**Hand-over: aerial camera rental visit**

The customer hires camera aircraft by the day to surveyors, estate agents and small film crews. They want a camera quadcopter with an orange dome over its electronics. Units come back dusty and knocked about, and go out again next morning.

What they need:

- **Camera:** 0.5 kg, body up to 125 × 70 × 45 mm, lens up to 60 mm long and 60 mm across. It has a 1/4-20 tripod socket, up to 15 mm off centre.
- **View:** kept level while the aircraft leans 25° to either side, and steered from 10° up to straight down. No visible rotor shake.
- **Flight:** 10 minutes' hover on one of the packs they own: 14.8 V, 5 Ah, 48 × 146 × 33 mm, 520 g, two-pole T connector. Packs are changed within a minute, without tools.
- **Reserve for gusts:** full thrust at least 1.8 times take-off weight.
- **Take-off mass:** 3.2 kg at most, with camera.
- **Van shelf:** 760 × 760 mm and 420 mm high, ready to fly.
- **Landing:** takes a level touchdown at 1 m/s on hard ground.
- **Repair:** propeller, motor, arm or undercarriage replaced with hand tools and no soldering.
- **Piloting:** satellite position hold, a live picture on the ground, and a front that can be told from the rear at a distance.

It is used outdoors. We expect 500 a year, as a middle-priced product.

We are a small model-aircraft workshop. Tooling money covers a few small moulds and no large ones, and two fitters do the final assembly at a bench.

# The design

## What a rental day loads

I estimate 2.36 kg with pack and without camera. I size everything on 2.35 kg, so take-off is 2.85 kg, or 28 N, and nothing is left for growth. The first aircraft must be weighed.

- **Full climb:** 14.5 N at each rotor.
- **Landing at 1 m/s:** ½ × 2.85 × 1² = 1.4 J. Stopped in 8 mm of foam, that is 180 N on average. I double it for the peak: 360 N, 90 N a foot, about 13 g.

## Choices that the shelf and the pack decide

| Question | Chosen | Alternative | Why it loses |
|---|---|---|---|
| Rotors | four, 280 mm | six, 280 mm | at least 800 mm across, even with 20 mm between tips; the shelf is 760 mm |
| Propeller | 280 mm, still to grow | 230 mm | about 465 W in hover; 10 minutes take 78 Wh from a 74 Wh pack |
| Pack | under the hub, slid in from the front | under the dome | two dome screws at every change |
| Soft mounts | carry pack and camera | carry camera only | the lighter mass rings at 36 Hz, not 29, and passes 16 % of the shake, not 10 % |
| Roll drive | servo with link | servo on the axis | 0.30 N m rated against 0.26 needed, which leaves little for wind and stiff leads |

The motors stand 285 mm from the centre in an X. That gives 403 mm between neighbours and 683 mm over the discs. The dome ends at 93.5 mm radius and the discs begin at 145 mm, which leaves room for the satellite receiver's mast at 114 mm.

## Lift

Ideal hover power for 28 N on 0.246 m² of disc is 191 W. At half efficiency it is about 385 W, or 26 A.

Each motor is a direct-drive outrunner of 770 rpm/V. At 20 A it gives 0.0124 × 20 = 0.25 N m, which I expect to turn the propeller at 8,500 rpm for 14.5 N. Four give 58 N, 2.1 times the weight. Two 684 bearings carry the rotor, and a clip under the lower one takes the thrust.

The arms are 10 mm square tube with a 1 mm wall. The worst section is the outer hub bolt hole: 14.5 N × 229 mm / 72 mm³ = 46 MPa. In a hard landing the motor's 155 g pull with 20 N, which makes 64 MPa. 6063-T6 yields at about 170 MPa, so each holds as a single load; fatigue at the hole's edge has still to be worked out. Two 2 mm plates clamp the arms 10 mm apart and work as a sandwich. Across the hub's middle they see about 4 MPa.

## Keeping shake out of the picture

Tray, pack, camera and its mount, 1.4 kg in all, hang on two rods through four silicone grommets. I estimate 0.3 mm of sag, which means 15.8/√0.3 = 29 Hz. The rotors hover at about 98 Hz. Sag and ringing need a test with real grommets.

## Steering the camera

**Roll.** The camera's middle hangs 65 mm below the axis: 0.5 × 9.81 × 0.065 × sin 30° = 0.16 N m. Yoke and cradle add about 0.06, and the tilt servo out at one side 0.04. An 18 mm horn drives a 23 mm crank, which lifts the servo's rated torque to 0.38 N m and its peak to 1.14. In a full climb the need is 0.55.

**Tilt.** The camera screw sits 8 mm behind the axis to balance the lens. Even 20 mm out of balance asks only 0.1 N m of 0.3 rated. The screw slides 20 mm each way for sockets off centre.

Each axis has a 6 mm shaft in two 686 bearings. On the tilt axis the servo's own output carries the other side.

## Legs set by the lens

The tilt axis stands 110 mm above the floor. The lens rim sweeps √(74.5² + 27.5²) = 79 mm from it, so about 30 mm is left in the worst pose.

Two arched frames of 3 mm laminate carry the skids, and six rods join them. A level landing bends a frame most at the middle screw, where the crown is cut away over the pack: up to 90 N × 172 mm / 179 mm³ = 86 MPa. The laminate takes about 100 MPa.

## Dome and electronics

The dome is 1 mm sheet, 187 mm across and 81 mm high, with a skirt that leans 5° so that it leaves the forming tool. A moulded dome would need a large tool. Beneath it, four controllers sit on a power board, with the autopilot on a deck above. The compass is in the satellite receiver, 84 mm higher than the power board and its currents.

The front arms are orange and carry light strips; the rear ones are not orange.

## Pieces

| Pieces | Material | Process |
|---|---|---|
| Arms | aluminium 6063-T6 | sawn, drilled, milled, anodised |
| Hub plates, deck, gear frames and brackets, hangers, tray, yoke and cradle plates, link | phenolic laminate, 2 or 3 mm | routed |
| Tie rods, skids, rail spacers, mast | phenolic laminate tube and rod | sawn |
| Dome | ASA | vacuum formed, drilled |
| Propellers, dome brackets | PA6-GF30 | injection moulded |
| Motor bases, bell covers, pivot housings, washers, rod inserts, mast cup | aluminium 6061-T6 | turned |
| Mast foot | aluminium 6061-T6 | turned, milled |
| Propeller adapters, pivot shafts | aluminium 7075-T6 | turned |
| Corner and gear blocks | aluminium 6061-T6 | sawn, drilled, tapped |
| Magnet rings | mild steel S235 | turned, broached |
| Motor shafts | hardened shaft steel | turned, ground |
| Link bushes | brass C360 | turned |
| Damper grommets | silicone | press moulded |
| Pads; skid sleeves | EPDM; foam | die cut; sawn |
| Power board, controllers | FR4 | circuit board |

At 500 a year, routing suits the plates: a change costs a new cutter path and no tool. It asks for flat pieces with rounded inside corners, joined by tapped blocks. The moulds go to small pieces: two propellers, a bracket and a grommet.

Stators, magnets, bearings, servos, autopilot, radio units and plugs are bought.

## Wires, assembly and service

Three wires run along each arm's side, under ties, to a plug near its motor. Inside the arm they would be trapped: the motor sockets do not pass a 7 mm hole, and a new arm would mean resoldering three wires. As it is, dome and gear come off, the ties are cut, the motor is unplugged and the hub bolts let the arm go. A front arm's light strip is peeled off and taped to the new one. The leads of tilt servo, trigger and video leave the yoke at the roll axis, where rolling takes no length. The battery plug hangs in front of the gear; pulling it is the hard stop. That puts a hand among turning propellers, so a switch on the pilot's transmitter stops them first, by a channel of its own.

Motors, power stage, camera mount and gear are built separately. The gear, with the mount inside it, meets the hub at four screws. Dome, propellers and pack come last. For 500 a year the two fitters must finish about two aircraft a working day; that isn't shown until assembly is timed.

## Against the brief

| Target | Verdict |
|---|---|
| Camera 0.5 kg, largest body | met on torque; the body clears the hanger by about 3 mm at 25° roll, but by less than 1 mm at 30°: before release, roll must be limited to 25° with that body, or the hanger cut back |
| 25° roll, 10° up to straight down | met in hover: 30° each way, or 25° with the largest body unless the hanger is cut back, 15° up, 90° down; a forward lean takes its angle off the upward tilt |
| Socket 15 mm off centre | met: 20 mm |
| No visible shake | to be tested |
| 10 minutes' hover | **missed at 2.85 kg**: it takes 64 of 74 Wh, and I expect 7 to 10 minutes. The propellers must grow, on longer arms that keep them off the mast; the shelf stops them at about 320 mm, and 320/280 of the time makes 8 to 11 minutes. Size, arms, motor and thrust have to be worked out anew, and 10 minutes still has to be shown in hover |
| Pack change in a minute | no tools: two straps and a plug; time to be tested |
| Thrust 1.8 times weight | 2.1 by calculation, in bursts only: even 1.8 takes about 65 A through the 60 A plug. Either the allowed burst is shown to outlast a gust, or a larger connector must be agreed with the customer; to be tested |
| 3.2 kg | met: 2.86 kg estimated, with nothing left of the 2.85 kg that all is sized on; to be weighed |
| Shelf 760 × 760 × 420 mm | met: 683 × 683 × 398 mm; about 750 × 750 × 398 mm with 320 mm propellers |
| Landing at 1 m/s | holds by calculation if aircraft and camera are level, with little to spare; to be tested |
| Repair without soldering | met for propeller, motor, arm and the gear as a whole |
| Position hold, live picture, visible front | equipment fitted; to be tested in flight |
| Middle price | not costed; pieces, moulds and assembly must be priced before release |

Weak spots that stay open:

- The motor wires lie outside the arms, where they are more exposed.
- The skids are bonded in their grommets. A new gear frame means cutting and rebonding them.
- A touchdown on one foot at 1 m/s would break a frame. Stronger frames have to be worked out, or the customer asked whether spare gear will do.
- Foam and grommets together give about 12 mm in a hard landing, and the frames bend by up to 8 mm more, if I take 7 GPa for the laminate. That takes 20 of the 30 mm that the lens has at 70° down; legs 20 mm shorter would leave it only 10. As the 7 GPa is assumed, the camera must still be level to land.
- Motors and servos have no seals, and the hub is open below: no flying in rain. The customer has still to say whether that will do. Nor is dust resistance shown: the bearings are shielded, but screens for motors and hub have to be worked out.
- Full thrust draws 80 A through a 60 A plug, so it is for bursts only. The autopilot must end each burst before the plug overheats and let it cool before the next, both for times that a heating test has still to set; this limit isn't in the model yet. There is no main fuse, since one could stop all rotors in the air.

The model that follows does not yet have the larger propellers. I hold back its release for them, since you asked for the 10 minutes, and for the heating test, since without a burst limit someone could be hurt. The roll limit or the hanger's cut, and the pricing, must come before release too.

design.py (build123d, millimetres) builds the pieces and their assembly, and ends with product, the parts list, where each made piece names the folder of its shop programs. Its other words: bodies: what moves as one, the first standing still; joins: how the copies of a body hold; joints: a tree, each at 0 in the pose drawn; holds_by: the pair that keeps a setting, or hand, or load; stops: copies that meet at the end of a range; loops: pins that close a linkage; cables: drawn only; order: each copy with the way it comes from, and how far; show: about six seconds of the product at work; yearly: how many are made in a year; spec: the ratings, loads, sizes and flows of such a product; drives: what moves each axis; tools: tool points with their payload; balances: it walks, flies, swims or balances; tolerances: datums, sizes and fits that matter, by piece. Part 1 of 3:

FILE: design.py
"""Camera quadcopter with a faceted dome, an arched landing gear and a two-servo camera mount. The front is +y."""
from functools import cache
from math import atan2, copysign, cos, degrees, hypot, radians, sin, tan

from build123d import *


# ---- Sheet and screw holes
THIN, THICK = 2, 3
M3, M3_CLEAR, M2, M2_CLEAR = 3, 3.2, 2, 2.2
INSIDE_R = 1.5  # routed inside corners
ARM_WASHER = (9, M3_CLEAR, 0.8)  # ISO 7093 M3: it reaches the side walls of an arm

# ---- Arms, each from the hub's axis along its own x, top face at z = 0
ARM_TOP, ARM, ARM_WALL, ARM_CORNER = 290, 10, 1, 0.5
ARM_ROOT, ARM_LENGTH = 15, 290
MOTOR_R = 285
ARM_ANGLES = (135, 45, -45, -135)  # rotors 1 to 4
BLADE_ANGLES = (49, -46, 47, -51)
STACK = 45  # square of the board stack's M3 holes
ARM_BOLTS = (hypot(STACK / 2, STACK / 2), 56)
CLIP_HOLE = 7.8  # room for the motor's shaft end
TIE_R, TAG_R, TAG_LENGTH = 243, 254, 16
LIGHT_TIES, PHASE_TIES = (104, 136, 168), (140, 168)  # on the front arms, on the rear arms
TIE_WIDTH, TIE_T, TIE_HEAD = 2.5, 0.8, (4.5, 3.5, 4.5)
LIGHT_FROM, LIGHT_LENGTH, LIGHT_WIDTH, LIGHT_T = 100, 100, 8, 2.4
PHASE_WIRE, CORE = 2.4, 1.2  # silicone wires of 1 and 0.25 mm2
PHASE_Y = ARM / 2 + PHASE_WIRE  # the motor's wires lie against the arm's side, so that a new arm needs no solder
PHASE_SIDE = [(PHASE_Y + PHASE_WIRE, z) for z in (-7, -3)]  # a tie's corners round them
PHASE_PLUG, PHASE_PITCH, PHASE_NOSE = (11.5, 5.2), 3.5, (9.5, 3.4, 5)  # keyed three-pole plug under the arm's tie
PHASE_SOCKET_R, PHASE_FACE_R, PHASE_PLUG_R = 232, 245, 253

# ---- Hub
HUB_D, HUB_HOLE = 126, 20
BATTERY_WIRE, GROMMET_BORE, WIRE_GROMMET = 4.5, 5, (8, 11, 1.5)  # hole, flange, lip
TONGUE, TONGUE_ROOT = 60, 50
HUB_LOW, HUB_TOP = ARM_TOP - ARM - THIN, ARM_TOP + THIN
LOW_STANDOFF, HIGH_STANDOFF, STANDOFF_AF, STANDOFF_STUD = 12, 20, 5.5, 6
PCB = 1.6
POWER_Z = HUB_TOP + LOW_STANDOFF
ESC_Z = POWER_Z + PCB
DECK_Z = ESC_Z + HIGH_STANDOFF
DECK_TOP = DECK_Z + THIN
DECK, DECK_CORNER, DECK_WINDOW = (112, 58), 8, (13, 28)
HUB_WINDOW, HUB_WINDOW_R, HUB_WINDOW_ANGLE = 14, 51, 22
POWER_SIZE, POWER_CORNER, POWER_HOLE = 104, 18, 20
ESC, ESC_R = (44, 21), 42  # controller, and its middle from the hub's axis
ESC_PINS, PIN_HOLE, PIN_D, PIN_HEAD = ((-19, -7.3), (19, -7.3)), 3, 2.9, (3.6, 0.6)  # plus, minus
PLUS_ROOM = 3.9  # from the plus pin's axis, the boards' facing sides carry no other copper
ESC_PHASES, PHASE_HOLE = [(x, 8.3) for x in (11.6, 0, -11.6)], 1.75
ESC_SIGNALS, SIGNAL_HOLE = ((11, -8.9), (14.6, -8.9)), 0.6  # pulse, ground
CAP_AT, CAP_PITCH, CAP_HOLE, CAP_LEG = (19.8, 4), 3.5, 0.8, 0.6
CAP_D, CAP_LENGTH, CAP_OFF, CAP_BED = 8, 16, 4, (9, 8, 3)
CAP_AXIS = CAP_D / 2 + 0.6  # over the power board
WINDOW_INNER, WINDOW_OUTER, WINDOW_STEP = 16.3, 21.2, -3.5  # half widths under a controller
BATTERY_PADS, BATTERY_HOLE = ((-22, 6), (-22, -6)), 3.75
BRANCH_R, BRANCH_SIDE, BRANCH_PITCH, BRANCH_HOLE = 26, 8.5, 4.2, 0.85  # pad pairs of the small loads
BRANCHES = {"left light": (-BRANCH_SIDE, BRANCH_R), "video": (BRANCH_SIDE, BRANCH_R),
            "right light": (BRANCH_R, BRANCH_SIDE), "autopilot": (BRANCH_R, -BRANCH_SIDE), "servos": (BRANCH_SIDE, -BRANCH_R)}
PILOT, TAPE = (32.5, 45.5, 18.5), 1
PLUG, PLUG_IN, PORT_PITCH, PORTS = (2.5, 14, 8), 7, 4.8, 5  # three-pole servo plug
PORT_Z = DECK_TOP + TAPE + PILOT[2] / 2
POWER_UNIT, POWER_UNIT_X = (27.5, 39.5, 10), 40
RECEIVER, RECEIVER_X = (21, 46, 14), -38
REGULATOR, REGULATOR_Y = (36, 16, 10), -72.5  # the servos' own supply, on the rear tongue

# ---- Dome; rows: height over the rim, half size across the flats, how far the corners' centres lie out, half angle of a side's arc
DOME_R, DOME_WALL, SKIRT, SKIRT_DRAFT, FACETS = 93.5, 1, 11, 5, 8
DOME_Z = ARM_TOP + 0.6  # the trimmed rim clears the arms
SKIRT_ROWS = [(0, DOME_R, 0, 11), (SKIRT, DOME_R - SKIRT * tan(radians(SKIRT_DRAFT)), 0, 11)]
FLANK_ROWS = [SKIRT_ROWS[1], (26, 84.5, 8, 10), (41, 74.5, 19, 8), (56, 62.5, 33, 5), (69.5, 50, 46, 2)]
SHOULDER_ROWS = [FLANK_ROWS[-1], (70.6, 48.4, 45, 2), (71.3, 46.5, 43.5, 2)]
ROOF_ROWS = [SHOULDER_ROWS[-1], (79, 15, 0, 8)]
DOME_HEIGHT = 81
DOME_SCREW_Z, DOME_SPACER = 6.5, (4.5, M3_CLEAR, 2)  # the screws' heads stand off the skirt
DOME_SCREW_R = DOME_R - DOME_SCREW_Z * tan(radians(SKIRT_DRAFT))
BRACKET_Z = HUB_TOP - DOME_Z  # over the dome's rim
BRACKET_FROM, BRACKET_BOLTS, BRACKET_WIDTH, BRACKET_T = 42, (47, 57), 11, 2.5
BRACKET_POST, BRACKET_HEIGHT, MOULD_DRAFT = 4.4, 9.5, 1
INSERT_D, INSERT_LENGTH = 4, 4

# ---- Motor, from the arm's top
BEARING, SEAT_PRESS = (4, 9, 4), 0.01  # 684ZZ: bore, outside, width
BEARING_SEAT, BEARING_W = BEARING[1] - SEAT_PRESS, BEARING[2]
BALL_SHARE, BALL_PLAY = 0.3, 0.02  # a ball's diameter as a share of outside less bore, and its room in the raceway
BASE_D, BASE_T, BASE_BORE, BASE_VENT, BASE_VENT_R = 33, 4, 7.5, 6.5, 11
LEAD_SLEEVE, LEAD_VENT = (BASE_VENT - 0.04, 5.8, 6), 135  # lines the vent that the wires pass
MOTOR_HOLES = (25, 19)  # M3 pairs of the 35 mm motor class, along and across the arm
TUBE_D, TUBE_SHOULDER, TUBE_TOP = 12, 14, 30
STATOR_D, STATOR_Z, STATOR_H, TEETH, TOOTH, SHOE, SLOT_GAP, YOKE_D, COIL_END = 28, 9.5, 17, 12, 2.2, 1.2, 1.4, 15, 2.5
BELL_D, RING_BORE, RING_Z, RING_H = 35, 31, 8, 22
POLES, MAGNET, AIR_GAP, BOND = 14, (1.5, 5, 18), 0.3, 0.05  # thin magnets leave the ring enough steel for their flux
MAGNET_R = STATOR_D / 2 + AIR_GAP
COVER_Z, SPIGOT, SPIGOT_BORE, COVER_RIM, COVER_TOP = RING_Z + RING_H, 3, 29, 1, 37
SHIM, END_PLAY = 0.5, 0.1  # each shim is picked from 0.4 to 0.9, in tenths, to leave this play
COVER_FLOOR = SHIM + END_PLAY
VENTS, VENT_D, VENT_R = 4, 7, 10.9
PRESS, SPIGOT_PRESS, SLIP = 0.03, 0.05, 0.02
SHIM_D = 6  # clear of the bearing's outer ring
SHAFT_BORE, SHAFT_PLAY = BEARING[0], 0.01  # the oiled shaft slides through both bearings by hand, so no pressing force crosses their balls
SHAFT_D, SHAFT_LOW, SHAFT_TOP = SHAFT_BORE - SHAFT_PLAY, -2, 39.5
CLIP_GROOVE, CLIP_D, CLIP_T = 3.2, 7, 0.6  # DIN 6799 3.2
ADAPTER_D, ADAPTER_T, ADAPTER_SCREW_R, ADAPTER_CBORE = 19, 4, 6.4, (4.2, 2.2)
ADAPTER_SOCKET = SHAFT_TOP - COVER_TOP  # its floor stops the shaft as this is pressed in
ADAPTER_PILOT, STUD_D, STUD_TOP, STUD_RELIEF = 7, 5, 22, (3.8, 1.6)
PROP_SEAT = COVER_TOP + ADAPTER_T
WASHER_D, WASHER_T, WASHER_RIM, WASHER_TOP, WASHER_BORE = 18, 2.5, 1.2, 11, 5.1
EDGE = 0.3  # lead-in chamfers

# ---- Propeller; rows: radius, leading edge, trailing edge, thickness, blade angle
PROP_D, PROP_PITCH, PROP_HUB, PROP_HUB_H, PROP_BORE = 280, 125, 17, 8, 8
helix_angle = lambda r: degrees(atan2(PROP_PITCH, radians(360) * r))
BLADE_ROWS = [(5, 6, -6, 4.4, 12), (13, 9, -8, 4.2, 18), (21, 12.5, -10, 3.7, 23), (31, 14, -11, 3.2, 25),
              *[(r, lead, trail, t, helix_angle(r)) for r, lead, trail, t in (
                  (47, 13.2, -11, 2.8), (65, 11.6, -10.5, 2.4), (85, 9.6, -9.2, 2), (105, 7.5, -7.2, 1.7),
                  (122, 5.6, -5.4, 1.5), (134, 4.2, -4.1, 1.3), (PROP_D / 2, 3, -3.2, 1.3))]]
AIRFOIL = ((1, 0), (0.8, 0.42), (0.6, 0.76), (0.4, 0.97), (0.25, 0.99), (0.12, 0.83), (0.04, 0.54))  # share of chord, of thickness
CAMBER, TRAILING_EDGE = 0.04, 0.9  # blunt enough for the melt to fill

# ---- Landing gear: an arch of one crown arc, two knee arcs and two straight legs, all along its middle line
GEAR_Y, BAND = 95, 26  # inner face of a frame
GEAR_OUT = GEAR_Y + THICK
SKID_Z, CROWN_R, KNEE_R, CROWN_ANGLE, LEG_ANGLE = 18, 197, 122, 42, 90
CROWN_Z = HUB_LOW - BAND / 2 - CROWN_R  # the crown arc's centre; the legs keep a lens that looks down off the ground
BAND_SLOTS, BAND_SLOT = ((16, 21), (26, 31), (39, 44), (52, 63), (77, 86)), 11
LEG_SLOTS = ((11, 43), (61, 83))  # below the knee
ROD_D, ROD_BORE, ROD_ANGLES = 8, 6, (35, 70)
RAIL_X, RAIL_Z = 40, 261
ROD_INSERT, ROD_FLANGE, ROD_PLUG = 11, 1, 5.8
SKID_D, SKID_BORE, SKID_HALF, SLEEVE_D = 12, 10, 182, 36
GROMMET_LIP = 2
SKID_GROMMET = (16, 21, GROMMET_LIP)  # hole, flange, lip
SPOT_FACE = (SKID_GROMMET[1] + 2, THICK - THIN)  # thins a foot to the grommet's groove
RAIL_HOLE, RAIL_SPACER_BORE = ROD_D + 0.1, ROD_D + 0.2
BLOCK, BLOCK_LENGTH, BLOCK_A, BLOCK_B = 10, 28, (-5, 5), (-10, 10)
GEAR_SPACER, BRACKET_EAR = 3, 10
GEAR_BRACKET_Y = GEAR_Y - GEAR_SPACER
GEAR_BAR, TONGUE_SCREWS, GEAR_SCREWS = (50, 8, BLOCK), (-14, 14), (-20, 0, 20)  # the middle screw also holds the frame
GEAR_BLOCK = (0, GEAR_BRACKET_Y - THIN - GEAR_BAR[1] / 2, HUB_LOW - BLOCK / 2)

# ---- Battery tray and hangers
TRAY_Z, TRAY_REAR, TRAY_NOSE, TRAY_NECK, NOSE_WIDTH, NOSE_NOTCH = 210, -60, 125, 96, 66, (18, 14)
TRAY_SLOTS, TRAY_SLOT = (-24, 13, 72), (20, 32)
BATTERY, BATTERY_Y, BATTERY_PAD, PAD_X = (48, 146, 33), 26, (8, 160, 4), 17
PAD_Y = TRAY_NOSE - BATTERY_PAD[1] / 2  # the pads run out to the nose, so the pack meets no step
BATTERY_Z = TRAY_Z + THIN + BATTERY_PAD[2]
STRAPS, STRAP = (8, 70), (20, 1.2)
TRAY_HANGER_Y = 46  # front face
GIMBAL_HANGER_Y = THICK - TRAY_HANGER_Y
DAMPER_D, DAMPER_FLANGE, DAMPER_BEAD = 18, (21, 1.5), (19.2, 1.2)
DAMPER_CELLS, DAMPER_CELL, DAMPER_CELL_R = 8, 3.2, 6.5
RAIL_SPACER_D, DAMPER_SQUEEZE = 10, 0.4  # four tubes on the rails keep the hangers midway between the brackets
RAIL_SPACER = GEAR_BRACKET_Y - THIN - TRAY_HANGER_Y - DAMPER_FLANGE[1] + DAMPER_SQUEEZE
HANGER_EAR, HANGER_CORNER, HANGER_WAIST, HANGER_DIP = 13, 8, 240, 8
TUNNEL, TUNNEL_Z, TUNNEL_FLARE = (56, 47), 233, 12  # the pack's way: 4 clear at the sides, 7.5 on top
TUNNEL_TOP = TUNNEL_Z + TUNNEL[1] / 2
TRAY_BLOCK_Z = TRAY_Z - BLOCK / 2
TRAY_BLOCKS = (TRAY_HANGER_Y - THICK - BLOCK / 2, GIMBAL_HANGER_Y - THICK - BLOCK / 2)
T_PLUG, T_PLUG_AT, T_PLUG_Y, T_POLES = (8, 13.5, 10), (-56, 218), 102, 7.5  # it hangs free on its leads in front of the gear, where a hand reaches both halves

# ---- Standard servo, from the underside of its ears, output along z
SERVO, SERVO_AXIS, SERVO_UP, SERVO_DOWN, SERVO_MIDDLE = (40.4, 20), 10.1, 10, 26.7, (-18.5, -6)
EARS, EAR_T, EAR_HOLES, EAR_HOLE = 54.5, 2.5, (49.5, 10), 4.4
EAR_WASHER, LEAD_NOTCH = (7, M3_CLEAR, 0.5), 5  # ISO 7089 M3
SERVO_MID = SERVO_AXIS - SERVO[0] / 2
SERVO_SCREWS = [(SERVO_MID + i * EAR_HOLES[0] / 2, j * EAR_HOLES[1] / 2) for i in (-1, 1) for j in (-1, 1)]
SPLINE_D, SPLINE_TEETH, SPLINE_TOP, COLLAR_D, COLLAR_TOP = 5.9, 25, 15.4, 13, 11.6
HORN_FACE, HORN_T, HORN_HUB, HORN_HOLES = 16.6, 3, 9, (11, 18)

# ---- Camera mount
ROLL_Z, TILT_Z, SIDE_X, SIDE_WIDTH, SIDE_LOW = 178, 110, 93, 34, 21
ROLL_SERVO, SERVO_LOBE = (-57, 215), (-71, 195, 257)
BEAM_Y = GIMBAL_HANGER_Y + HORN_FACE  # rear face
TILT_Y = BEAM_Y - BLOCK / 2
BEAM_END, BEAM_MIDDLE, BEAM_TAPER, BEAM_SLOTS, BEAM_SLOT = 20, 27, (26, 40), (43, 67), (19, 8)
PIVOT_BEARING, PIVOT_CLIP = (6, 13, 5), (4, 9, 0.7)  # 686ZZ, DIN 6799 4
PIVOT_D, PIVOT_SEAT, PIVOT_BEARING_W = PIVOT_BEARING[0], PIVOT_BEARING[1] - SEAT_PRESS, PIVOT_BEARING[2]
HOUSING_D, HOUSING_BORE, HOUSING_FLANGE, HOUSING_PCD, HOUSING_PILOT, HOUSING_TOP, FLANGE_T = 16, 11, 28, 22, 2, 12, 4
PIVOT_FLANGE, PIVOT_PCD, PIVOT_PILOT, PIVOT_SHIM_D, PIVOT_END = 20, 14, (6, 1.8), 8, -4
CRANK, CRANK_ANGLE = 23, 25  # horn and crank point opposite ways
HORN_PIN = (ROLL_SERVO[0] + HORN_HOLES[1] * cos(radians(CRANK_ANGLE)), ROLL_SERVO[1] + HORN_HOLES[1] * sin(radians(CRANK_ANGLE)))
CRANK_PIN = (-CRANK * cos(radians(CRANK_ANGLE)), ROLL_Z - CRANK * sin(radians(CRANK_ANGLE)))
LINK_LENGTH = hypot(HORN_PIN[0] - CRANK_PIN[0], HORN_PIN[1] - CRANK_PIN[1])
LINK_EYE, LINK_WIDTH, LINK_HOLE = 9, 6, 4.5
BUSH_D, BUSH_JOURNAL, BUSH_COLLAR = 4.42, 2.5, (7, 1.5)
HORN_Y = GIMBAL_HANGER_Y - THICK - EAR_T + HORN_FACE
CHEEK_X, CHEEK_R, CHEEK_WIDTH, CRADLE_DROP = SIDE_X - HORN_FACE, 12, 32, 34  # for a camera body of up to 125 x 70 x 45
CRADLE_Z = TILT_Z - CRADLE_DROP
CRADLE_HALF, CRADLE_WIDTH, CRADLE_FLARE, CRADLE_WINDOW = CHEEK_X - THIN, 48, (42, 58), (52, 15)
CAMERA_Y, CAMERA_SHIFT = -8, 20  # the screw stands behind the tilt axis to balance the lens, and slides each way for a socket off centre
CAMERA_THREAD, CAMERA_HOLE, CAMERA_REACH = 6.35, 6.5, 6  # tripod screw 1/4-20 UNC, ISO 1222
CAMERA_CLIP = (5, 11, 0.7)  # DIN 6799 5
CAMERA_PAD, PAD_SLOT = (80, 42, 1.5), CAMERA_CLIP[1] - 0.4  # the rubber grips the clip, so the screw stays where it is slid
TRIGGER = (9, 14, 7)

# ---- Satellite puck on the rear right arm
MAST_R, MAST_D, PUCK_D, PUCK_H, PUCK_TOP, PUCK_OUTLET = 114, 4, 46, 10, 398, 205
FOOT_T, FOOT_LEG, FOOT_WIDTH, FOOT_BOLT, FOOT_SLOT, FOOT_BOSS, FOOT_H, MAST_SOCKET = 3, 19, 9, 12.5, 8, 10, 14, 10
CUP_D, CUP_T, CUP_NECK, CUP_H = 24, 1.5, 7, 12
PUCK_CABLE, MAST_TIE_Z = 2.6, 346  # a tie keeps the cable out of the propeller
CUP_TOP = PUCK_TOP - PUCK_H - TAPE
MAST_FROM = ARM_TOP + FOOT_H - MAST_SOCKET
MAST_LENGTH = CUP_TOP - CUP_H + MAST_SOCKET - MAST_FROM

# ---- Units on the front gear frame, by their angle along the knee
VIDEO, VIDEO_ANGLE, LAMP, LAMP_ANGLE = (32, 22, 13), 57, (25, 25, 7), 54
ANTENNA_D, ANTENNA_H, ANTENNA_AT, ANTENNA_STALK = 34, 18, (-171, 70, 134), 4
SMA, SMA_STUB, SMA_NUT, SMA_ELBOW = 6.35, 5.5, (8, 6), 6  # 1/4-36 UNS
SMA_AT = (VIDEO[0] / 4, -VIDEO[1] / 2, VIDEO[2] / 2 - 1)
FRAME_RIB, BEAM_RIB = (BAND - BAND_SLOT) / 2, (BEAM_END - BEAM_SLOT[1]) / 2  # the leads are tied to these
VIDEO_PLUG, VIDEO_PLUG_ENDS = (9, 6), ((-102, 101, 270), (-116, 87, 257))

BOTTOM = (Align.CENTER, Align.CENTER, Align.MIN)
TOP = (Align.CENTER, Align.CENTER, Align.MAX)
X, Y, Z = Vector(1, 0, 0), Vector(0, 1, 0), Vector(0, 0, 1)


def polar(r, angle):
    return r * cos(radians(angle)), r * sin(radians(angle))


def circle_of(r, count, start=0):
    return [polar(r, start + 360 * k / count) for k in range(count)]


def both_sides(points):
    return [(side * x, y) for x, y in points for side in (1, -1)]


def arch(angle):
    """A point (x, z) of the gear frame's middle line, by its angle from upright."""
    up, out = polar(CROWN_R - KNEE_R, min(angle, CROWN_ANGLE))
    return out + KNEE_R * sin(radians(angle)), CROWN_Z + up + KNEE_R * cos(radians(angle))


SKIDS = both_sides([(arch(LEG_ANGLE)[0], SKID_Z)])
RAILS = both_sides([(RAIL_X, RAIL_Z)])
RODS = RAILS + both_sides([arch(a) for a in ROD_ANGLES])
STACK_HOLES = circle_of(ARM_BOLTS[0], 4, 45)
HUB_BOLTS = circle_of(ARM_BOLTS[1], 4, 45)
HOUSING_HOLES, PIVOT_HOLES = circle_of(HOUSING_PCD / 2, 3, 90), circle_of(PIVOT_PCD / 2, 3, 90)
ADAPTER_HOLES = circle_of(ADAPTER_SCREW_R, VENTS)
BASE_HOLES = both_sides([(MOTOR_HOLES[0] / 2, 0)]) + [(0, side * MOTOR_HOLES[1] / 2) for side in (1, -1)]
CAP_HOLES = [(side * CAP_AT[0], CAP_AT[1] + k * CAP_PITCH / 2) for side in (-1, 1) for k in (1, -1)]


def branch_pads(name):
    """Plus and minus of a small load on the power board."""
    x, y = BRANCHES[name]
    along = (1, 0) if abs(y) == BRANCH_R else (0, 1)
    return [(x + k * along[0] * BRANCH_PITCH / 2, y + k * along[1] * BRANCH_PITCH / 2) for k in (1, -1)]


def half_section(*points):
    """Radius and height of each corner of a round piece."""
    with BuildSketch(Plane.XZ) as sketch:
        with BuildLine():
            Polyline(*points, close=True)
        make_face()
    return sketch.sketch


def rounded(points, radius):
    with BuildSketch() as sketch:
        with BuildLine():
            FilletPolyline(*points, radius=radius, close=True)
        make_face()
    return sketch.sketch


def discs(points, d):
    with BuildSketch() as sketch:
        with Locations(*points):
            Circle(d / 2)
    return sketch.sketch


# ======== Arms and hub

def make_arm():
    with BuildPart() as arm:
        with BuildSketch(Plane.YZ.offset(ARM_ROOT)):
            with Locations((0, -ARM / 2)):
                RectangleRounded(ARM, ARM, ARM_CORNER)
                Rectangle(ARM - 2 * ARM_WALL, ARM - 2 * ARM_WALL, mode=Mode.SUBTRACT)
        extrude(amount=ARM_LENGTH)
        with Locations(*[(r, 0) for r in (*ARM_BOLTS, MOTOR_R - MOTOR_HOLES[0] / 2, MOTOR_R + MOTOR_HOLES[0] / 2)]):
            Hole(M3_CLEAR / 2)
        with Locations((MOTOR_R, 0)):
            Hole(CLIP_HOLE / 2, ARM_WALL)
    return arm.part


def make_mast_arm():
    with BuildPart() as arm:
        add(make_arm())
        with Locations((MAST_R - FOOT_BOLT, 0), (MAST_R + FOOT_BOLT, 0)):
            Hole(M3_CLEAR / 2)
    return arm.part


def make_upper_plate():
    with BuildPart() as plate:
        with BuildSketch():
            Circle(HUB_D / 2)
            Circle(HUB_HOLE / 2, mode=Mode.SUBTRACT)
            add(discs(STACK_HOLES + HUB_BOLTS + both_sides([(x, 0) for x in BRACKET_BOLTS]), M3_CLEAR), mode=Mode.SUBTRACT)
            add(discs(both_sides(BATTERY_PADS), WIRE_GROMMET[0]), mode=Mode.SUBTRACT)
            add(discs(circle_of(ESC_R, 2, 90), HUB_HOLE), mode=Mode.SUBTRACT)  # cooling air for the controllers
            add(discs(both_sides([polar(HUB_WINDOW_R, side * HUB_WINDOW_ANGLE) for side in (1, -1)]), HUB_WINDOW), mode=Mode.SUBTRACT)
        extrude(amount=THIN)
    return plate.part


def make_lower_plate():
    with BuildPart() as plate:
        with BuildSketch() as outline:
            Circle(HUB_D / 2)
            Rectangle(TONGUE, 2 * GEAR_BRACKET_Y)
            fillet([v for v in outline.vertices() if abs(abs(v.X) - TONGUE / 2) < 0.01 and abs(v.Y) < HUB_D / 2], TONGUE_ROOT)
            fillet([v for v in outline.vertices() if abs(abs(v.Y) - GEAR_BRACKET_Y) < 0.01], THICK)
            Circle(HUB_HOLE / 2, mode=Mode.SUBTRACT)
            add(discs(STACK_HOLES + HUB_BOLTS + [(x, side * GEAR_BLOCK[1]) for x in TONGUE_SCREWS for side in (1, -1)], M3_CLEAR), mode=Mode.SUBTRACT)
            add(discs(both_sides(BATTERY_PADS), WIRE_GROMMET[0]), mode=Mode.SUBTRACT)
            add(discs(circle_of(ESC_R, 4), HUB_HOLE), mode=Mode.SUBTRACT)
        extrude(amount=THIN)
    return plate.part


def make_autopilot_deck():
    with BuildPart() as deck:
        with BuildSketch():
            RectangleRounded(*DECK, DECK_CORNER)
            with Locations((RECEIVER_X, 0), (0, 0), (POWER_UNIT_X, 0)):
                RectangleRounded(*DECK_WINDOW, THICK, mode=Mode.SUBTRACT)
            add(discs(STACK_HOLES, M3_CLEAR), mode=Mode.SUBTRACT)
        extrude(amount=THIN)
    return deck.part


def make_power_board():
    half, inner, step = POWER_SIZE / 2, ESC_R - ESC[1] / 2 - 0.5, ESC_R + WINDOW_STEP
    quarter = [(half - POWER_CORNER, half), (WINDOW_OUTER, half), (WINDOW_OUTER, step), (WINDOW_INNER, step), (WINDOW_INNER, inner)]
    quarter += [(-x, y) for x, y in reversed(quarter)]
    turn = lambda p, a: tuple(Vector(*p).rotate(Axis.Z, a))[:2]
    with BuildPart() as board:
        with BuildSketch():
            add(rounded([turn(p, 90 * k) for k in range(4) for p in quarter], INSIDE_R))
            Circle(POWER_HOLE / 2, mode=Mode.SUBTRACT)
            add(discs(STACK_HOLES, M3_CLEAR), mode=Mode.SUBTRACT)
            add(discs([turn((x, ESC_R + y), 90 * k) for k in range(4) for x, y in ESC_PINS], PIN_HOLE), mode=Mode.SUBTRACT)
            add(discs(BATTERY_PADS, BATTERY_HOLE), mode=Mode.SUBTRACT)
            add(discs([p for name in BRANCHES for p in branch_pads(name)], BRANCH_HOLE), mode=Mode.SUBTRACT)
        extrude(amount=PCB)
    return board.part


def make_motor_controller():
    with BuildPart() as board:
        with BuildSketch():
            RectangleRounded(*ESC, 1)
            for points, d in ((ESC_PINS, PIN_HOLE), (ESC_PHASES, PHASE_HOLE), (ESC_SIGNALS, SIGNAL_HOLE), (CAP_HOLES, CAP_HOLE)):
                add(discs(points, d), mode=Mode.SUBTRACT)
        extrude(amount=PCB)
    return board.part


# ======== Dome

def dome_section(z, size, out, side_angle):
    """Eight bowed sides and eight round corners, tangent to each other; a circle where out is 0."""
    half = 180 / FACETS
    behind = out * sin(radians(half - side_angle)) / sin(radians(side_angle))
    side_r = size + behind
    corner_r = side_r - out * sin(radians(half)) / sin(radians(side_angle))
    end = Vector(*polar(side_r, side_angle)) - X * behind
    start, tip = Vector(end.X, -end.Y), Vector(*polar(out + corner_r, half))
    turned = lambda p, k: p.rotate(Axis.Z, 2 * half * k) + Z * z
    arcs = [Edge.make_three_point_arc(*points) for k in range(FACETS)
            for points in ((turned(start, k), turned(X * size, k), turned(end, k)), (turned(end, k), turned(tip, k), turned(start, k + 1)))]
    return Face(Wire(arcs))


@cache
def dome_body(wall=0):
    """The dome's outside, or what lies a wall inside it."""
    rows = SKIRT_ROWS + FLANK_ROWS[1:] + SHOULDER_ROWS[1:] + ROOF_ROWS[1:]
    leans = [atan2(a[1] - b[1], b[0] - a[0]) for a, b in zip(rows, rows[1:])]
    inward = {rows[0]: (0, wall / cos(leans[0]))}
    for row, below, above in zip(rows[1:], leans, leans[1:] + leans[-1:]):
        mitre = wall / cos((above - below) / 2)
        inward[row] = (mitre * sin((above + below) / 2), mitre * cos((above + below) / 2))
    moved = lambda row: (row[0] - inward[row][0], row[1] - inward[row][1], *row[2:])
    crown_z, crown_r = moved(rows[-1])[:2]
    with BuildPart() as body:
        for zone in (SKIRT_ROWS, FLANK_ROWS, SHOULDER_ROWS, ROOF_ROWS):
            loft([dome_section(*moved(row)) for row in zone])
        with BuildSketch(Plane.XZ):
            with BuildLine():
                TangentArc((0, DOME_HEIGHT - wall), (crown_r, crown_z), tangent=(1, 0))
                Polyline((crown_r, crown_z), (0, crown_z), (0, DOME_HEIGHT - wall))
            make_face()
        revolve(axis=Axis.Z)
    return body.part


def dome_screw_plane(side=1):
    """Square to the skirt, on its outside."""
    return Plane((side * DOME_SCREW_R, 0, DOME_SCREW_Z), Y, (side * cos(radians(SKIRT_DRAFT)), 0, sin(radians(SKIRT_DRAFT))))


def make_dome():
    with BuildPart() as dome:
        add(dome_body())
        add(dome_body(DOME_WALL), mode=Mode.SUBTRACT)
        with Locations(dome_screw_plane(1), dome_screw_plane(-1)):
            Hole(M3_CLEAR / 2, 3 * DOME_WALL)
    return dome.part


def bracket_blank():
    """From the hub's axis, the underside at z = 0."""
    lean, draft = tan(radians(SKIRT_DRAFT)), tan(radians(MOULD_DRAFT))
    reach = DOME_R - BRACKET_Z * lean - DOME_WALL / cos(radians(SKIRT_DRAFT))
    back = reach - DOME_SCREW_Z * lean - BRACKET_POST
    with BuildPart() as bracket:
        with BuildSketch(Plane.XZ):
            Polygon((BRACKET_FROM, 0), (DOME_R, 0), (DOME_R, BRACKET_HEIGHT), (back + (BRACKET_HEIGHT - BRACKET_T) * draft, BRACKET_HEIGHT),
                    (back, BRACKET_T), (BRACKET_FROM + BRACKET_T * draft, BRACKET_T), align=None)
        extrude(amount=BRACKET_WIDTH / 2, both=True)
        with BuildSketch(Plane.YZ):  # draft of the sides
            Trapezoid(BRACKET_WIDTH, BRACKET_HEIGHT, 90 - MOULD_DRAFT, align=(Align.CENTER, Align.MIN))
        extrude(amount=DOME_R, mode=Mode.INTERSECT)
        Cone(reach, reach - BRACKET_HEIGHT * lean, BRACKET_HEIGHT, rotation=(0, 0, 180), align=BOTTOM, mode=Mode.INTERSECT)  # lies against the skirt
        with Locations(*[(x, 0) for x in BRACKET_BOLTS]):
            Hole(M3_CLEAR / 2)
    return bracket.part


def make_dome_bracket():
    with BuildPart() as bracket:
        add(bracket_blank())
        with Locations(Pos(0, 0, -BRACKET_Z) * dome_screw_plane().location):
            Hole(INSERT_D / 2, BRACKET_POST + 1.5 * DOME_WALL)
    return bracket.part


# ======== Motor

def make_motor_base():
    seat, tube = BEARING_SEAT / 2, (TUBE_D - BOND) / 2
    with BuildPart() as base:
        revolve(half_section(
            (seat + EDGE, 0), (BASE_D / 2 - EDGE, 0), (BASE_D / 2, EDGE), (BASE_D / 2, BASE_T - EDGE), (BASE_D / 2 - EDGE, BASE_T),
            (TUBE_SHOULDER / 2, BASE_T), (TUBE_SHOULDER / 2, STATOR_Z), (tube, STATOR_Z), (tube, TUBE_TOP - EDGE), (tube - EDGE, TUBE_TOP),
            (seat + EDGE, TUBE_TOP), (seat, TUBE_TOP - EDGE), (seat, TUBE_TOP - BEARING_W), (BASE_BORE / 2, TUBE_TOP - BEARING_W),
            (BASE_BORE / 2, BEARING_W), (seat, BEARING_W), (seat, EDGE)), Axis.Z)
        with Locations(*BASE_HOLES):
            Hole(M3 / 2)
        with PolarLocations(BASE_VENT_R, 4, 45):  # cooling air, and the wires' way out
            Hole(BASE_VENT / 2)
    return base.part


def magnet_grooves():
    """The broach's section: a flat groove for each magnet."""
    mouth, floor, half = MAGNET_R + MAGNET[0] / 2, MAGNET_R + MAGNET[0], (MAGNET[1] + 2 * BOND) / 2
    return [tuple(Vector(*p).rotate(Axis.Z, 360 * k / POLES))[:2] for k in range(POLES)
            for p in ((mouth, -half), (floor, -half), (floor, half), (mouth, half))]


def make_magnet_ring():
    with BuildPart() as ring:
        with BuildSketch():
            Circle(BELL_D / 2)
            Circle(RING_BORE / 2, mode=Mode.SUBTRACT)
            Polygon(*magnet_grooves(), align=None, mode=Mode.SUBTRACT)
        extrude(amount=RING_H)
    return ring.part


def make_bell_cover():
    """From the face that meets the magnet ring."""
    top, bore, spigot = COVER_TOP - COVER_Z, (SHAFT_D - PRESS) / 2, (RING_BORE + SPIGOT_PRESS) / 2
    with BuildPart() as cover:
        revolve(half_section(
            (bore, COVER_FLOOR), (SPIGOT_BORE / 2, COVER_FLOOR), (SPIGOT_BORE / 2, -SPIGOT), (spigot - EDGE, -SPIGOT), (spigot, EDGE - SPIGOT), (spigot, 0),
            (BELL_D / 2, 0), (BELL_D / 2, COVER_RIM), (ADAPTER_D / 2, top), (bore, top)), Axis.Z)
        with Locations(*ADAPTER_HOLES):
            Hole(M2 / 2)
        with PolarLocations(VENT_R, VENTS, 45):
            Hole(VENT_D / 2)
    return cover.part


def make_motor_shaft():
    r, groove = SHAFT_D / 2, -CLIP_T - BOND
    with BuildPart() as shaft:
        revolve(half_section((0, SHAFT_LOW), (r - EDGE, SHAFT_LOW), (r, SHAFT_LOW + EDGE), (r, groove), (CLIP_GROOVE / 2, groove), (CLIP_GROOVE / 2, 0),
                             (r, 0), (r, SHAFT_TOP - EDGE), (r - EDGE, SHAFT_TOP), (0, SHAFT_TOP)), Axis.Z)
    return shaft.part


def make_propeller_adapter():
    pilot, shoulder, stud = (PROP_BORE - SLIP) / 2, ADAPTER_T + ADAPTER_PILOT, STUD_D / 2
    with BuildPart() as adapter:
        revolve(half_section(
            (0, 0), (ADAPTER_D / 2, 0), (ADAPTER_D / 2, ADAPTER_T - EDGE), (ADAPTER_D / 2 - EDGE, ADAPTER_T), (pilot, ADAPTER_T),
            (pilot, shoulder - EDGE), (pilot - EDGE, shoulder), (STUD_RELIEF[0] / 2, shoulder), (STUD_RELIEF[0] / 2, shoulder + STUD_RELIEF[1]),
            (stud, shoulder + STUD_RELIEF[1]), (stud, STUD_TOP - 2 * EDGE), (stud - 2 * EDGE, STUD_TOP), (0, STUD_TOP)), Axis.Z)
        Cylinder(SHAFT_BORE / 2, ADAPTER_SOCKET, align=BOTTOM, mode=Mode.SUBTRACT)  # centres it on the shaft
        with Locations(*[(x, y, ADAPTER_T) for x, y in ADAPTER_HOLES]):
            CounterBoreHole(M2_CLEAR / 2, ADAPTER_CBORE[0] / 2, ADAPTER_CBORE[1])
    return adapter.part


def make_propeller_washer():
    with BuildPart() as washer:
        revolve(half_section((WASHER_BORE / 2, 0), (WASHER_D / 2, 0), (WASHER_D / 2, WASHER_RIM), (WASHER_TOP / 2, WASHER_T), (WASHER_BORE / 2, WASHER_T)), Axis.Z)
    return washer.part


def camber_point(share, lead, trail, angle):
    y = lead + (trail - lead) * share
    return y, y * tan(radians(angle)) + 4 * CAMBER * (lead - trail) * share * (1 - share)


def blade_section(r, lead, trail, thickness, angle):
    def point(share, full, side):
        y, z = camber_point(share, lead, trail, angle)
        blunt = TRAILING_EDGE * (share > 0.3)
        return y, z + side * (blunt + full * (thickness - blunt)) / 2

    rim = [point(*p, 1) for p in AIRFOIL] + [point(0, 0, 1)] + [point(*p, -1) for p in reversed(AIRFOIL)]
    with BuildSketch(Plane.YZ.offset(r)) as section:
        with BuildLine():
            add(Edge.make_spline([Vector(*p) for p in rim], parameters=list(range(len(rim)))))
            Line(rim[-1], rim[0])
        make_face()
    return section.sketch


@cache
def propeller_blank():
    """Turns anticlockwise from above; the hub's middle is the origin."""
    waist, end = PROP_HUB / 2, PROP_HUB / 2 - PROP_HUB_H / 2 * tan(radians(MOULD_DRAFT))
    with BuildPart() as propeller:
        blade = loft([blade_section(*row) for row in BLADE_ROWS])
        add(blade.rotate(Axis.Z, 180))
        revolve(half_section((0, -PROP_HUB_H / 2), (end, -PROP_HUB_H / 2), (waist, 0), (end, PROP_HUB_H / 2), (0, PROP_HUB_H / 2)).rotate(Axis.Z, 90), Axis.Z)
    return propeller.part


def make_anticlockwise_propeller():
    with BuildPart() as propeller:
        add(propeller_blank())
        Hole(PROP_BORE / 2)
    return propeller.part


def make_clockwise_propeller():
    with BuildPart() as propeller:
        add(make_anticlockwise_propeller())
        mirror(about=Plane.XZ, mode=Mode.REPLACE)
    return propeller.part


# ======== Landing gear; upright plates are drawn with the aircraft's x and z as their x and y

def make_gear_frame():
    flip, (knee_x, knee_z) = lambda p, side: (side * p[0], p[1]), arch(LEG_ANGLE)
    relief = [(TUNNEL[0] / 2 + 2 * TUNNEL_FLARE, TUNNEL_Z), (TUNNEL[0] / 2, TUNNEL_TOP)]
    with BuildPart() as frame:
        with BuildSketch():
            with BuildLine():
                ThreePointArc(flip(arch(CROWN_ANGLE), -1), arch(0), arch(CROWN_ANGLE))
                for side in (1, -1):
                    ThreePointArc(*[flip(arch(a), side) for a in (CROWN_ANGLE, (CROWN_ANGLE + LEG_ANGLE) / 2, LEG_ANGLE)])
                    Line(flip(arch(LEG_ANGLE), side), flip(SKIDS[0], side))
                offset(amount=BAND / 2)
            make_face()
            for side in (1, -1):
                for first, last in BAND_SLOTS:
                    SlotArc(Edge.make_three_point_arc(*[flip(arch(a), side) for a in (first, (first + last) / 2, last)]), BAND_SLOT, mode=Mode.SUBTRACT)
                for drops in LEG_SLOTS:
                    SlotArc(Edge.make_line(*[(side * knee_x, knee_z - drop) for drop in drops]), BAND_SLOT, mode=Mode.SUBTRACT)
            add(rounded(relief + [flip(p, -1) for p in reversed(relief)], HANGER_CORNER), mode=Mode.SUBTRACT)  # room over the pack
            add(discs(RODS + [(0, GEAR_BLOCK[2])], M3_CLEAR), mode=Mode.SUBTRACT)
        extrude(amount=THICK)
        with Locations(*[(x, z, THICK) for x, z in SKIDS]):
            CounterBoreHole(SKID_GROMMET[0] / 2, SPOT_FACE[0] / 2, SPOT_FACE[1])
    return frame.part


def make_gear_bracket():
    ear, low = RAIL_X + BRACKET_EAR, RAIL_Z - BRACKET_EAR
    right = [(TUNNEL[0] / 2, TUNNEL_TOP), (RAIL_X, low), (ear, low), (ear, RAIL_Z + BRACKET_EAR), (RAIL_X, RAIL_Z + BRACKET_EAR), (TONGUE / 2, HUB_LOW)]
    with BuildPart() as bracket:
        with BuildSketch():
            add(rounded(right + [(-x, z) for x, z in reversed(right)], 2 * THICK))
            add(discs(RAILS, RAIL_HOLE), mode=Mode.SUBTRACT)
            add(discs([(x, GEAR_BLOCK[2]) for x in GEAR_SCREWS], M3_CLEAR), mode=Mode.SUBTRACT)
        extrude(amount=THIN)
    return bracket.part


def tapped_block(size, upright_holes, cross_holes):
    with BuildPart() as block:
        Box(*size)
        with Locations(*[(x, 0) for x in upright_holes]):
            Hole(M3 / 2)
        with Locations(*[Location((x, 0, 0), (90, 0, 0)) for x in cross_holes]):
            Hole(M3 / 2)
    return block.part


def make_corner_block():
    return tapped_block((BLOCK_LENGTH, BLOCK, BLOCK), BLOCK_A, BLOCK_B)


def make_gear_block():
    return tapped_block(GEAR_BAR, TONGUE_SCREWS, GEAR_SCREWS)


def tube(d, bore, length):
    with BuildPart() as piece:
        with BuildSketch():
            Circle(d / 2)
            if bore:
                Circle(bore / 2, mode=Mode.SUBTRACT)
        extrude(amount=length)
    return piece.part


ROD_LENGTH = 2 * (GEAR_Y - ROD_FLANGE)
SLEEVE_FROM = GEAR_OUT + GROMMET_LIP


def make_tie_rod():
    return tube(ROD_D, ROD_BORE, ROD_LENGTH)


def make_rod_insert():
    plug = ROD_PLUG / 2
    with BuildPart() as insert:
        revolve(half_section((M3 / 2, 0), (ROD_D / 2, 0), (ROD_D / 2, ROD_FLANGE), (plug, ROD_FLANGE), (plug, ROD_INSERT - EDGE),
                             (plug - EDGE, ROD_INSERT), (M3 / 2, ROD_INSERT)), Axis.Z)
    return insert.part


def make_rail_spacer():
    return tube(RAIL_SPACER_D, RAIL_SPACER_BORE, RAIL_SPACER)


def make_skid():
    return tube(SKID_D, SKID_BORE, 2 * SKID_HALF)


def make_skid_sleeve():
    return tube(SLEEVE_D, SKID_D, SKID_HALF - SLEEVE_FROM)


# ======== Battery tray and camera mount

def make_damper_grommet():
    """The hanger's outer face lies on z = 0; the webs between the cells are the spring."""
    bore, body, (flange, lip), (bead, nose) = ROD_D / 2, DAMPER_D / 2, DAMPER_FLANGE, DAMPER_BEAD
    with BuildPart() as damper:
        revolve(half_section((bore, lip), (flange / 2, lip), (flange / 2, 0), (body, 0), (body, -THICK), (bead / 2, -THICK), (bead / 2, -THICK - EDGE),
                             (body, -THICK - nose), (bore, -THICK - nose)), Axis.Z)
        with PolarLocations(DAMPER_CELL_R, DAMPER_CELLS):
            Hole(DAMPER_CELL / 2)
    return damper.part


def hanger_openings():
    """Both hangers ride on the rails in dampers, let the pack through and hold the tray's block."""
    with BuildSketch() as openings:
        with Locations((0, TUNNEL_Z)):
            RectangleRounded(*TUNNEL, THICK)
        add(discs(RAILS, DAMPER_D))
        add(discs([(x, TRAY_BLOCK_Z) for x in BLOCK_B], M3_CLEAR))
    return openings.sketch


def servo_openings(x, y):
    """For an upright servo with its output at the lower end."""
    with BuildSketch() as openings:
        with Locations((x, y - SERVO_MID)):
            RectangleRounded(SERVO[1] + 0.5, SERVO[0] + 0.5, 1.1)
        add(discs([(x + across, y - along) for along, across in SERVO_SCREWS], M3_CLEAR))
    return openings.sketch


def housing_openings(x, y):
    with BuildSketch() as openings:
        add(discs([(x, y)], HOUSING_D + 2 * BOND))
        add(discs([(x + u, y + v) for u, v in HOUSING_HOLES], M3_CLEAR))
    return openings.sketch


def pivot_openings():
    with BuildSketch() as openings:
        Circle(PIVOT_PILOT[0] / 2 + BOND)
        add(discs(PIVOT_HOLES, M3_CLEAR))
    return openings.sketch


HANGER_X, HANGER_TOP, HANGER_LOW = RAIL_X + HANGER_EAR, RAIL_Z + HANGER_EAR, TRAY_Z - BLOCK
HANGER_SIDE = [(RAIL_X, HANGER_WAIST), (HANGER_X, HANGER_WAIST + HANGER_EAR), (HANGER_X, HANGER_TOP),
               (RAIL_X - HANGER_DIP, HANGER_TOP), (RAIL_X - 2 * HANGER_DIP, HANGER_TOP - HANGER_DIP)]


def make_tray_hanger():
    right = [(TUNNEL[0] / 2, HANGER_LOW), (RAIL_X, TRAY_Z), *HANGER_SIDE]
    with BuildPart() as hanger:
        with BuildSketch():
            add(rounded(right + [(-x, z) for x, z in reversed(right)], HANGER_CORNER))
            add(hanger_openings(), mode=Mode.SUBTRACT)
        extrude(amount=THICK)
    return hanger.part


def make_gimbal_hanger():
    lobe, low, high = SERVO_LOBE
    nose = (HOUSING_D / 2, ROLL_Z - HOUSING_FLANGE / 2 - THIN)
    with BuildPart() as hanger:
        with BuildSketch():
            add(rounded([nose, (RAIL_X, HANGER_LOW), *HANGER_SIDE, *[(-x, z) for x, z in reversed(HANGER_SIDE[2:])],
                         (lobe, high), (lobe, low), (-nose[0], nose[1])], HANGER_CORNER))
            add(hanger_openings(), mode=Mode.SUBTRACT)
            add(servo_openings(*ROLL_SERVO), mode=Mode.SUBTRACT)
            add(housing_openings(0, ROLL_Z), mode=Mode.SUBTRACT)
        extrude(amount=THICK)
    return hanger.part


def make_battery_tray():
    half, notch = BATTERY[0] / 2, TRAY_NOSE - NOSE_NOTCH[1]
    right = [(half, TRAY_REAR), (half, TRAY_NECK), (NOSE_WIDTH / 2, notch), (NOSE_WIDTH / 2, TRAY_NOSE), (NOSE_NOTCH[0] / 2, TRAY_NOSE), (NOSE_NOTCH[0] / 2, notch)]
    with BuildPart() as tray:
        with BuildSketch():
            add(rounded(right + [(-x, y) for x, y in reversed(right)], THIN))
            with Locations(*[(0, y) for y in TRAY_SLOTS]):
                SlotOverall(TRAY_SLOT[1], TRAY_SLOT[0], rotation=90, mode=Mode.SUBTRACT)
            add(discs([(x, y) for x in BLOCK_A for y in TRAY_BLOCKS], M3_CLEAR), mode=Mode.SUBTRACT)
        extrude(amount=THIN)
    return tray.part


def make_battery_pad():
    with BuildPart() as pad:
        with BuildSketch():
            RectangleRounded(*BATTERY_PAD[:2], THICK)
        extrude(amount=BATTERY_PAD[2])
    return pad.part


def make_pivot_housing():
    seat, barrel, flange, low = PIVOT_SEAT / 2, HOUSING_D / 2, HOUSING_FLANGE / 2, -HOUSING_PILOT
    with BuildPart() as housing:
        revolve(half_section(
            (seat + EDGE, low), (barrel - EDGE, low), (barrel, low + EDGE), (barrel, 0), (flange, 0), (flange, FLANGE_T), (barrel, FLANGE_T),
            (barrel, HOUSING_TOP - EDGE), (barrel - EDGE, HOUSING_TOP), (seat + EDGE, HOUSING_TOP), (seat, HOUSING_TOP - EDGE), (seat, HOUSING_TOP - PIVOT_BEARING_W),
            (HOUSING_BORE / 2, HOUSING_TOP - PIVOT_BEARING_W), (HOUSING_BORE / 2, low + PIVOT_BEARING_W), (seat, low + PIVOT_BEARING_W), (seat, low + EDGE)), Axis.Z)
        with Locations(*HOUSING_HOLES):
            Hole(M3 / 2)
    return housing.part


def make_pivot_shaft():
    """In the housing's coordinates; its flange stands as far out as a servo's horn, and leaves a shim and the end play over the bearing."""
    r, neck, groove, under = PIVOT_D / 2, PIVOT_CLIP[0] / 2, -HOUSING_PILOT - PIVOT_CLIP[2] - BOND, HORN_FACE - FLANGE_T
    pilot, top = PIVOT_PILOT[0] / 2, HORN_FACE + PIVOT_PILOT[1]
    with BuildPart() as shaft:
        revolve(half_section(
            (0, PIVOT_END), (r - EDGE, PIVOT_END), (r, PIVOT_END + EDGE), (r, groove), (neck, groove), (neck, -HOUSING_PILOT),
            (r, -HOUSING_PILOT), (r, under), (PIVOT_FLANGE / 2, under),
            (PIVOT_FLANGE / 2, HORN_FACE), (pilot, HORN_FACE), (pilot, top - EDGE), (pilot - EDGE, top), (0, top)), Axis.Z)
        with Locations(*PIVOT_HOLES):
            Hole(M3 / 2)
    return shaft.part

def make_roll_beam():
    """About the roll axis."""
    top = [(SIDE_X, BEAM_END / 2), (BEAM_TAPER[1], BEAM_END / 2), (BEAM_TAPER[0], BEAM_MIDDLE / 2)]
    top += [(-x, z) for x, z in reversed(top)]
    with BuildPart() as beam:
        with BuildSketch():
            add(rounded(top + [(-x, -z) for x, z in top], THIN))
            add(pivot_openings(), mode=Mode.SUBTRACT)
            add(discs(both_sides([(SIDE_X - BLOCK / 2, z) for z in BLOCK_A]) + [(CRANK_PIN[0], CRANK_PIN[1] - ROLL_Z)], M3_CLEAR), mode=Mode.SUBTRACT)
            with Locations(*both_sides([(x, 0) for x in BEAM_SLOTS])):
                SlotOverall(*BEAM_SLOT, mode=Mode.SUBTRACT)
        extrude(amount=THICK)
    return beam.part


def side_plate_outline():
    """About the tilt axis."""
    rise = ROLL_Z - TILT_Z
    half, top, neck = SIDE_WIDTH / 2, rise + BLOCK_LENGTH / 2, BLOCK / 2 + THICK
    right = [(half, -SIDE_LOW), (half, rise + BLOCK_B[0]), (neck, top)]
    with BuildSketch() as outline:
        add(rounded(right + [(-y, z) for y, z in reversed(right)], 2 * THICK))
        add(discs([(0, rise + z) for z in BLOCK_B], M3_CLEAR), mode=Mode.SUBTRACT)
    return outline.sketch


def make_servo_side_plate():
    with BuildPart() as plate:
        extrude(side_plate_outline(), THIN, Z)
        with BuildSketch():
            add(servo_openings(0, 0))
            with Locations((0, SERVO[0] - SERVO_AXIS)):  # lets the servo's lead through
                RectangleRounded(LEAD_NOTCH, LEAD_NOTCH, 1.1)
        extrude(amount=THIN, mode=Mode.SUBTRACT)
    return plate.part


def make_idler_side_plate():
    with BuildPart() as plate:
        extrude(side_plate_outline(), THIN, Z)
        extrude(housing_openings(0, 0), THIN, Z, mode=Mode.SUBTRACT)
        with BuildSketch():
            with Locations((0, (ROLL_Z - TILT_Z) / 2)):
                SlotOverall(SIDE_WIDTH, SERVO[1] - 2, rotation=90)
        extrude(amount=THIN, mode=Mode.SUBTRACT)
    return plate.part


def make_cradle_cheek():
    """About the tilt axis; it takes the servo's horn on one side of the cradle and the pivot shaft on the other."""
    half, low = CHEEK_WIDTH / 2, -CRADLE_DROP - THICK
    right = [(half, low), (half, BLOCK - CRADLE_DROP), (CHEEK_R - THICK, CHEEK_R)]
    with BuildPart() as cheek:
        with BuildSketch():
            add(rounded(right + [(-y, z) for y, z in reversed(right)], 2 * THIN))
            add(pivot_openings(), mode=Mode.SUBTRACT)
            add(discs([(0, -r) for r in HORN_HOLES] + [(y, BLOCK / 2 - CRADLE_DROP) for y in BLOCK_B], M3_CLEAR), mode=Mode.SUBTRACT)
        extrude(amount=THIN)
    return cheek.part


def make_camera_platform():
    """About the foot of the tilt axis."""
    half, rear = CHEEK_WIDTH / 2, CAMERA_Y - CRADLE_WIDTH / 2
    right = [(CRADLE_FLARE[0], rear), (CRADLE_FLARE[1], -half), (CRADLE_HALF, -half), (CRADLE_HALF, half)]
    with BuildPart() as platform:
        with BuildSketch():
            add(rounded(right + [(-x, y) for x, y in reversed(right)], THICK))
            with Locations((0, CAMERA_Y)):
                SlotCenterToCenter(2 * CAMERA_SHIFT, CAMERA_HOLE, mode=Mode.SUBTRACT)
            add(discs(both_sides([(CRADLE_WINDOW[0], 0)]), CRADLE_WINDOW[1]), mode=Mode.SUBTRACT)
            add(discs(both_sides([(CRADLE_HALF - BLOCK / 2, y) for y in BLOCK_A]), M3_CLEAR), mode=Mode.SUBTRACT)
        extrude(amount=THICK)
    return platform.part


def make_camera_pad():
    with BuildPart() as pad:
        with BuildSketch():
            RectangleRounded(*CAMERA_PAD[:2], 2 * THICK)
            SlotCenterToCenter(2 * CAMERA_SHIFT, PAD_SLOT, mode=Mode.SUBTRACT)
        extrude(amount=CAMERA_PAD[2])
    return pad.part


def make_roll_link():
    eyes = [(0, 0), (LINK_LENGTH, 0)]
    with BuildPart() as link:
        with BuildSketch() as outline:
            Rectangle(LINK_LENGTH, LINK_WIDTH, align=(Align.MIN, Align.CENTER))
            add(discs(eyes, LINK_EYE))
            fillet([v for v in outline.vertices() if abs(abs(v.Y) - LINK_WIDTH / 2) < 0.01], THICK)
            add(discs(eyes, LINK_HOLE), mode=Mode.SUBTRACT)
        extrude(amount=THIN)
    return link.part


def make_link_bush():
    collar, top = BUSH_COLLAR[1], BUSH_COLLAR[1] + BUSH_JOURNAL
    with BuildPart() as bush:
        revolve(half_section((M3 / 2 + BOND, 0), (BUSH_COLLAR[0] / 2, 0), (BUSH_COLLAR[0] / 2, collar), (BUSH_D / 2, collar),
                             (BUSH_D / 2, top), (M3 / 2 + BOND, top)), Axis.Z)
    return bush.part


# ======== Satellite mast

def make_mast_foot():
    with BuildPart() as foot:
        with BuildSketch() as cross:
            SlotOverall(2 * FOOT_LEG, FOOT_WIDTH)
            SlotOverall(2 * FOOT_LEG, FOOT_WIDTH, rotation=90)
            fillet([v for v in cross.vertices() if abs(abs(v.X) - abs(v.Y)) < 0.01], THICK + EDGE)
            with PolarLocations(FOOT_BOLT, 4):
                SlotOverall(FOOT_SLOT, M3_CLEAR, mode=Mode.SUBTRACT)
        extrude(amount=FOOT_T)
        Cylinder(FOOT_BOSS / 2, FOOT_H, align=BOTTOM)
        with Locations((0, 0, FOOT_H)):
            Hole(MAST_D / 2 + BOND, MAST_SOCKET)
    return foot.part


def make_mast():
    return tube(MAST_D, 0, MAST_LENGTH)


def make_mast_cup():
    bore, under = MAST_D / 2 + BOND, CUP_H - CUP_T
    with BuildPart() as cup:
        revolve(half_section((bore, 0), (CUP_NECK / 2 - EDGE, 0), (CUP_NECK / 2, EDGE), (CUP_NECK / 2, under), (CUP_D / 2, under), (CUP_D / 2, CUP_H),
                             (0, CUP_H), (0, MAST_SOCKET), (bore, MAST_SOCKET)), Axis.Z)
    return cup.part


# ======== Bought parts

def make_cap_screw(d, length):
    head = {M2: 3.8, M3: 5.5}[d]
    with BuildPart() as screw:
        revolve(half_section((0, -length), (0.38 * d, -length), (d / 2, 0.12 * d - length), (d / 2, 0), (head / 2, 0),
                             (head / 2, 0.9 * d), (head / 2 - 0.1 * d, d), (0, d)), Axis.Z)
        with BuildSketch(Plane.XY.offset(d)):
            RegularPolygon((d - 0.5) / 2, 6, major_radius=False)
        extrude(amount=-0.55 * d, mode=Mode.SUBTRACT)
    return screw.part


def make_button_screw(length, head=(5.7, 1.65), key=2):
    with BuildPart() as screw:
        with BuildSketch(Plane.XZ):
            with BuildLine():
                Polyline((1.3, head[1]), (0, head[1]), (0, -length), (1.15, -length), (M3 / 2, 0.35 - length), (M3 / 2, 0), (head[0] / 2, 0), (head[0] / 2, 0.25))
                RadiusArc((head[0] / 2, 0.25), (1.3, head[1]), -M3)
            make_face()
        revolve(axis=Axis.Z)
        with BuildSketch(Plane.XY.offset(head[1])):
            RegularPolygon(key / 2, 6, major_radius=False)
        extrude(amount=-1, mode=Mode.SUBTRACT)
    return screw.part


def make_lock_nut(d):
    flats, hexagon, height = {M3: (5.5, 2.4, 4), STUD_D: (8, 4.7, 6.2)}[d]
    with BuildPart() as nut:
        with BuildSketch():
            RegularPolygon(flats / 2, 6, major_radius=False)
        extrude(amount=hexagon)
        revolve(half_section((0, hexagon), (0.47 * flats, hexagon), (0.47 * flats, height - 0.4), (0.4 * flats, height), (0, height)), Axis.Z)
        Hole(d / 2)
    return nut.part


def make_standoff(length, stud=0):
    with BuildPart() as standoff:
        Cylinder(0.59 * STANDOFF_AF, length, align=BOTTOM)
        chamfer(standoff.edges().filter_by(GeomType.CIRCLE), 0.08 * STANDOFF_AF)
        with BuildSketch():
            RegularPolygon(STANDOFF_AF / 2, 6, major_radius=False, rotation=30)
        extrude(amount=length, mode=Mode.INTERSECT)
        with Locations((0, 0, length)):
            Hole(M3 / 2, STANDOFF_STUD if stud else length)
        if stud:
            Cylinder(M3 / 2, stud, align=TOP)
    return standoff.part


def make_insert():
    with BuildPart() as insert:
        Cylinder(INSERT_D / 2, INSERT_LENGTH, align=TOP)
        Hole(M3 / 2)
    return insert.part


def ball_track(bore, d, width, play=0):
    """The room that a deep-groove bearing's balls run in."""
    with BuildPart() as track:
        with Locations((0, 0, width / 2)):
            Torus((bore + d) / 4, BALL_SHARE * (d - bore) / 2 + play)
    return track.part


def make_inner_ring(bore, d, width):
    """The balls hold it by its raceway."""
    with BuildPart() as ring:
        add(tube(bore + 0.32 * (d - bore), bore, width))
        add(ball_track(bore, d, width, BALL_PLAY), mode=Mode.SUBTRACT)
    return ring.part


def make_outer_ring(bore, d, width):
    r, lip, shield, inside = d / 2, d / 2 - 0.12 * (d - bore), 0.3, bore / 2 + 0.163 * (d - bore)
    with BuildPart() as ring:
        revolve(half_section((lip, 0), (r, 0), (r, width), (lip, width), (lip, width - shield), (inside, width - shield), (inside, shield), (lip, shield)), Axis.Z)
        add(ball_track(bore, d, width))
    return ring.part


def make_e_clip(groove=CLIP_GROOVE, d=CLIP_D, t=CLIP_T):
    with BuildPart() as clip:
        with BuildSketch():
            Circle(d / 2)
            Circle(groove / 2, mode=Mode.SUBTRACT)
            Rectangle(d, 0.85 * groove, align=(Align.MIN, Align.CENTER), mode=Mode.SUBTRACT)
        extrude(amount=t)
    return clip.part


def make_stator_core():
    with BuildPart() as core:
        with BuildSketch():
            Circle(STATOR_D / 2)
            Circle(STATOR_D / 2 - SHOE, mode=Mode.SUBTRACT)
            with PolarLocations(STATOR_D / 2, TEETH, 180 / TEETH):
                Rectangle(3 * SHOE, SLOT_GAP, mode=Mode.SUBTRACT)
            with PolarLocations(YOKE_D / 2 - 1, TEETH):
                Rectangle((STATOR_D - YOKE_D) / 2, TOOTH, align=(Align.MIN, Align.CENTER))
            Circle(YOKE_D / 2)
            Circle(TUBE_D / 2, mode=Mode.SUBTRACT)
        extrude(amount=STATOR_H)
    return core.part
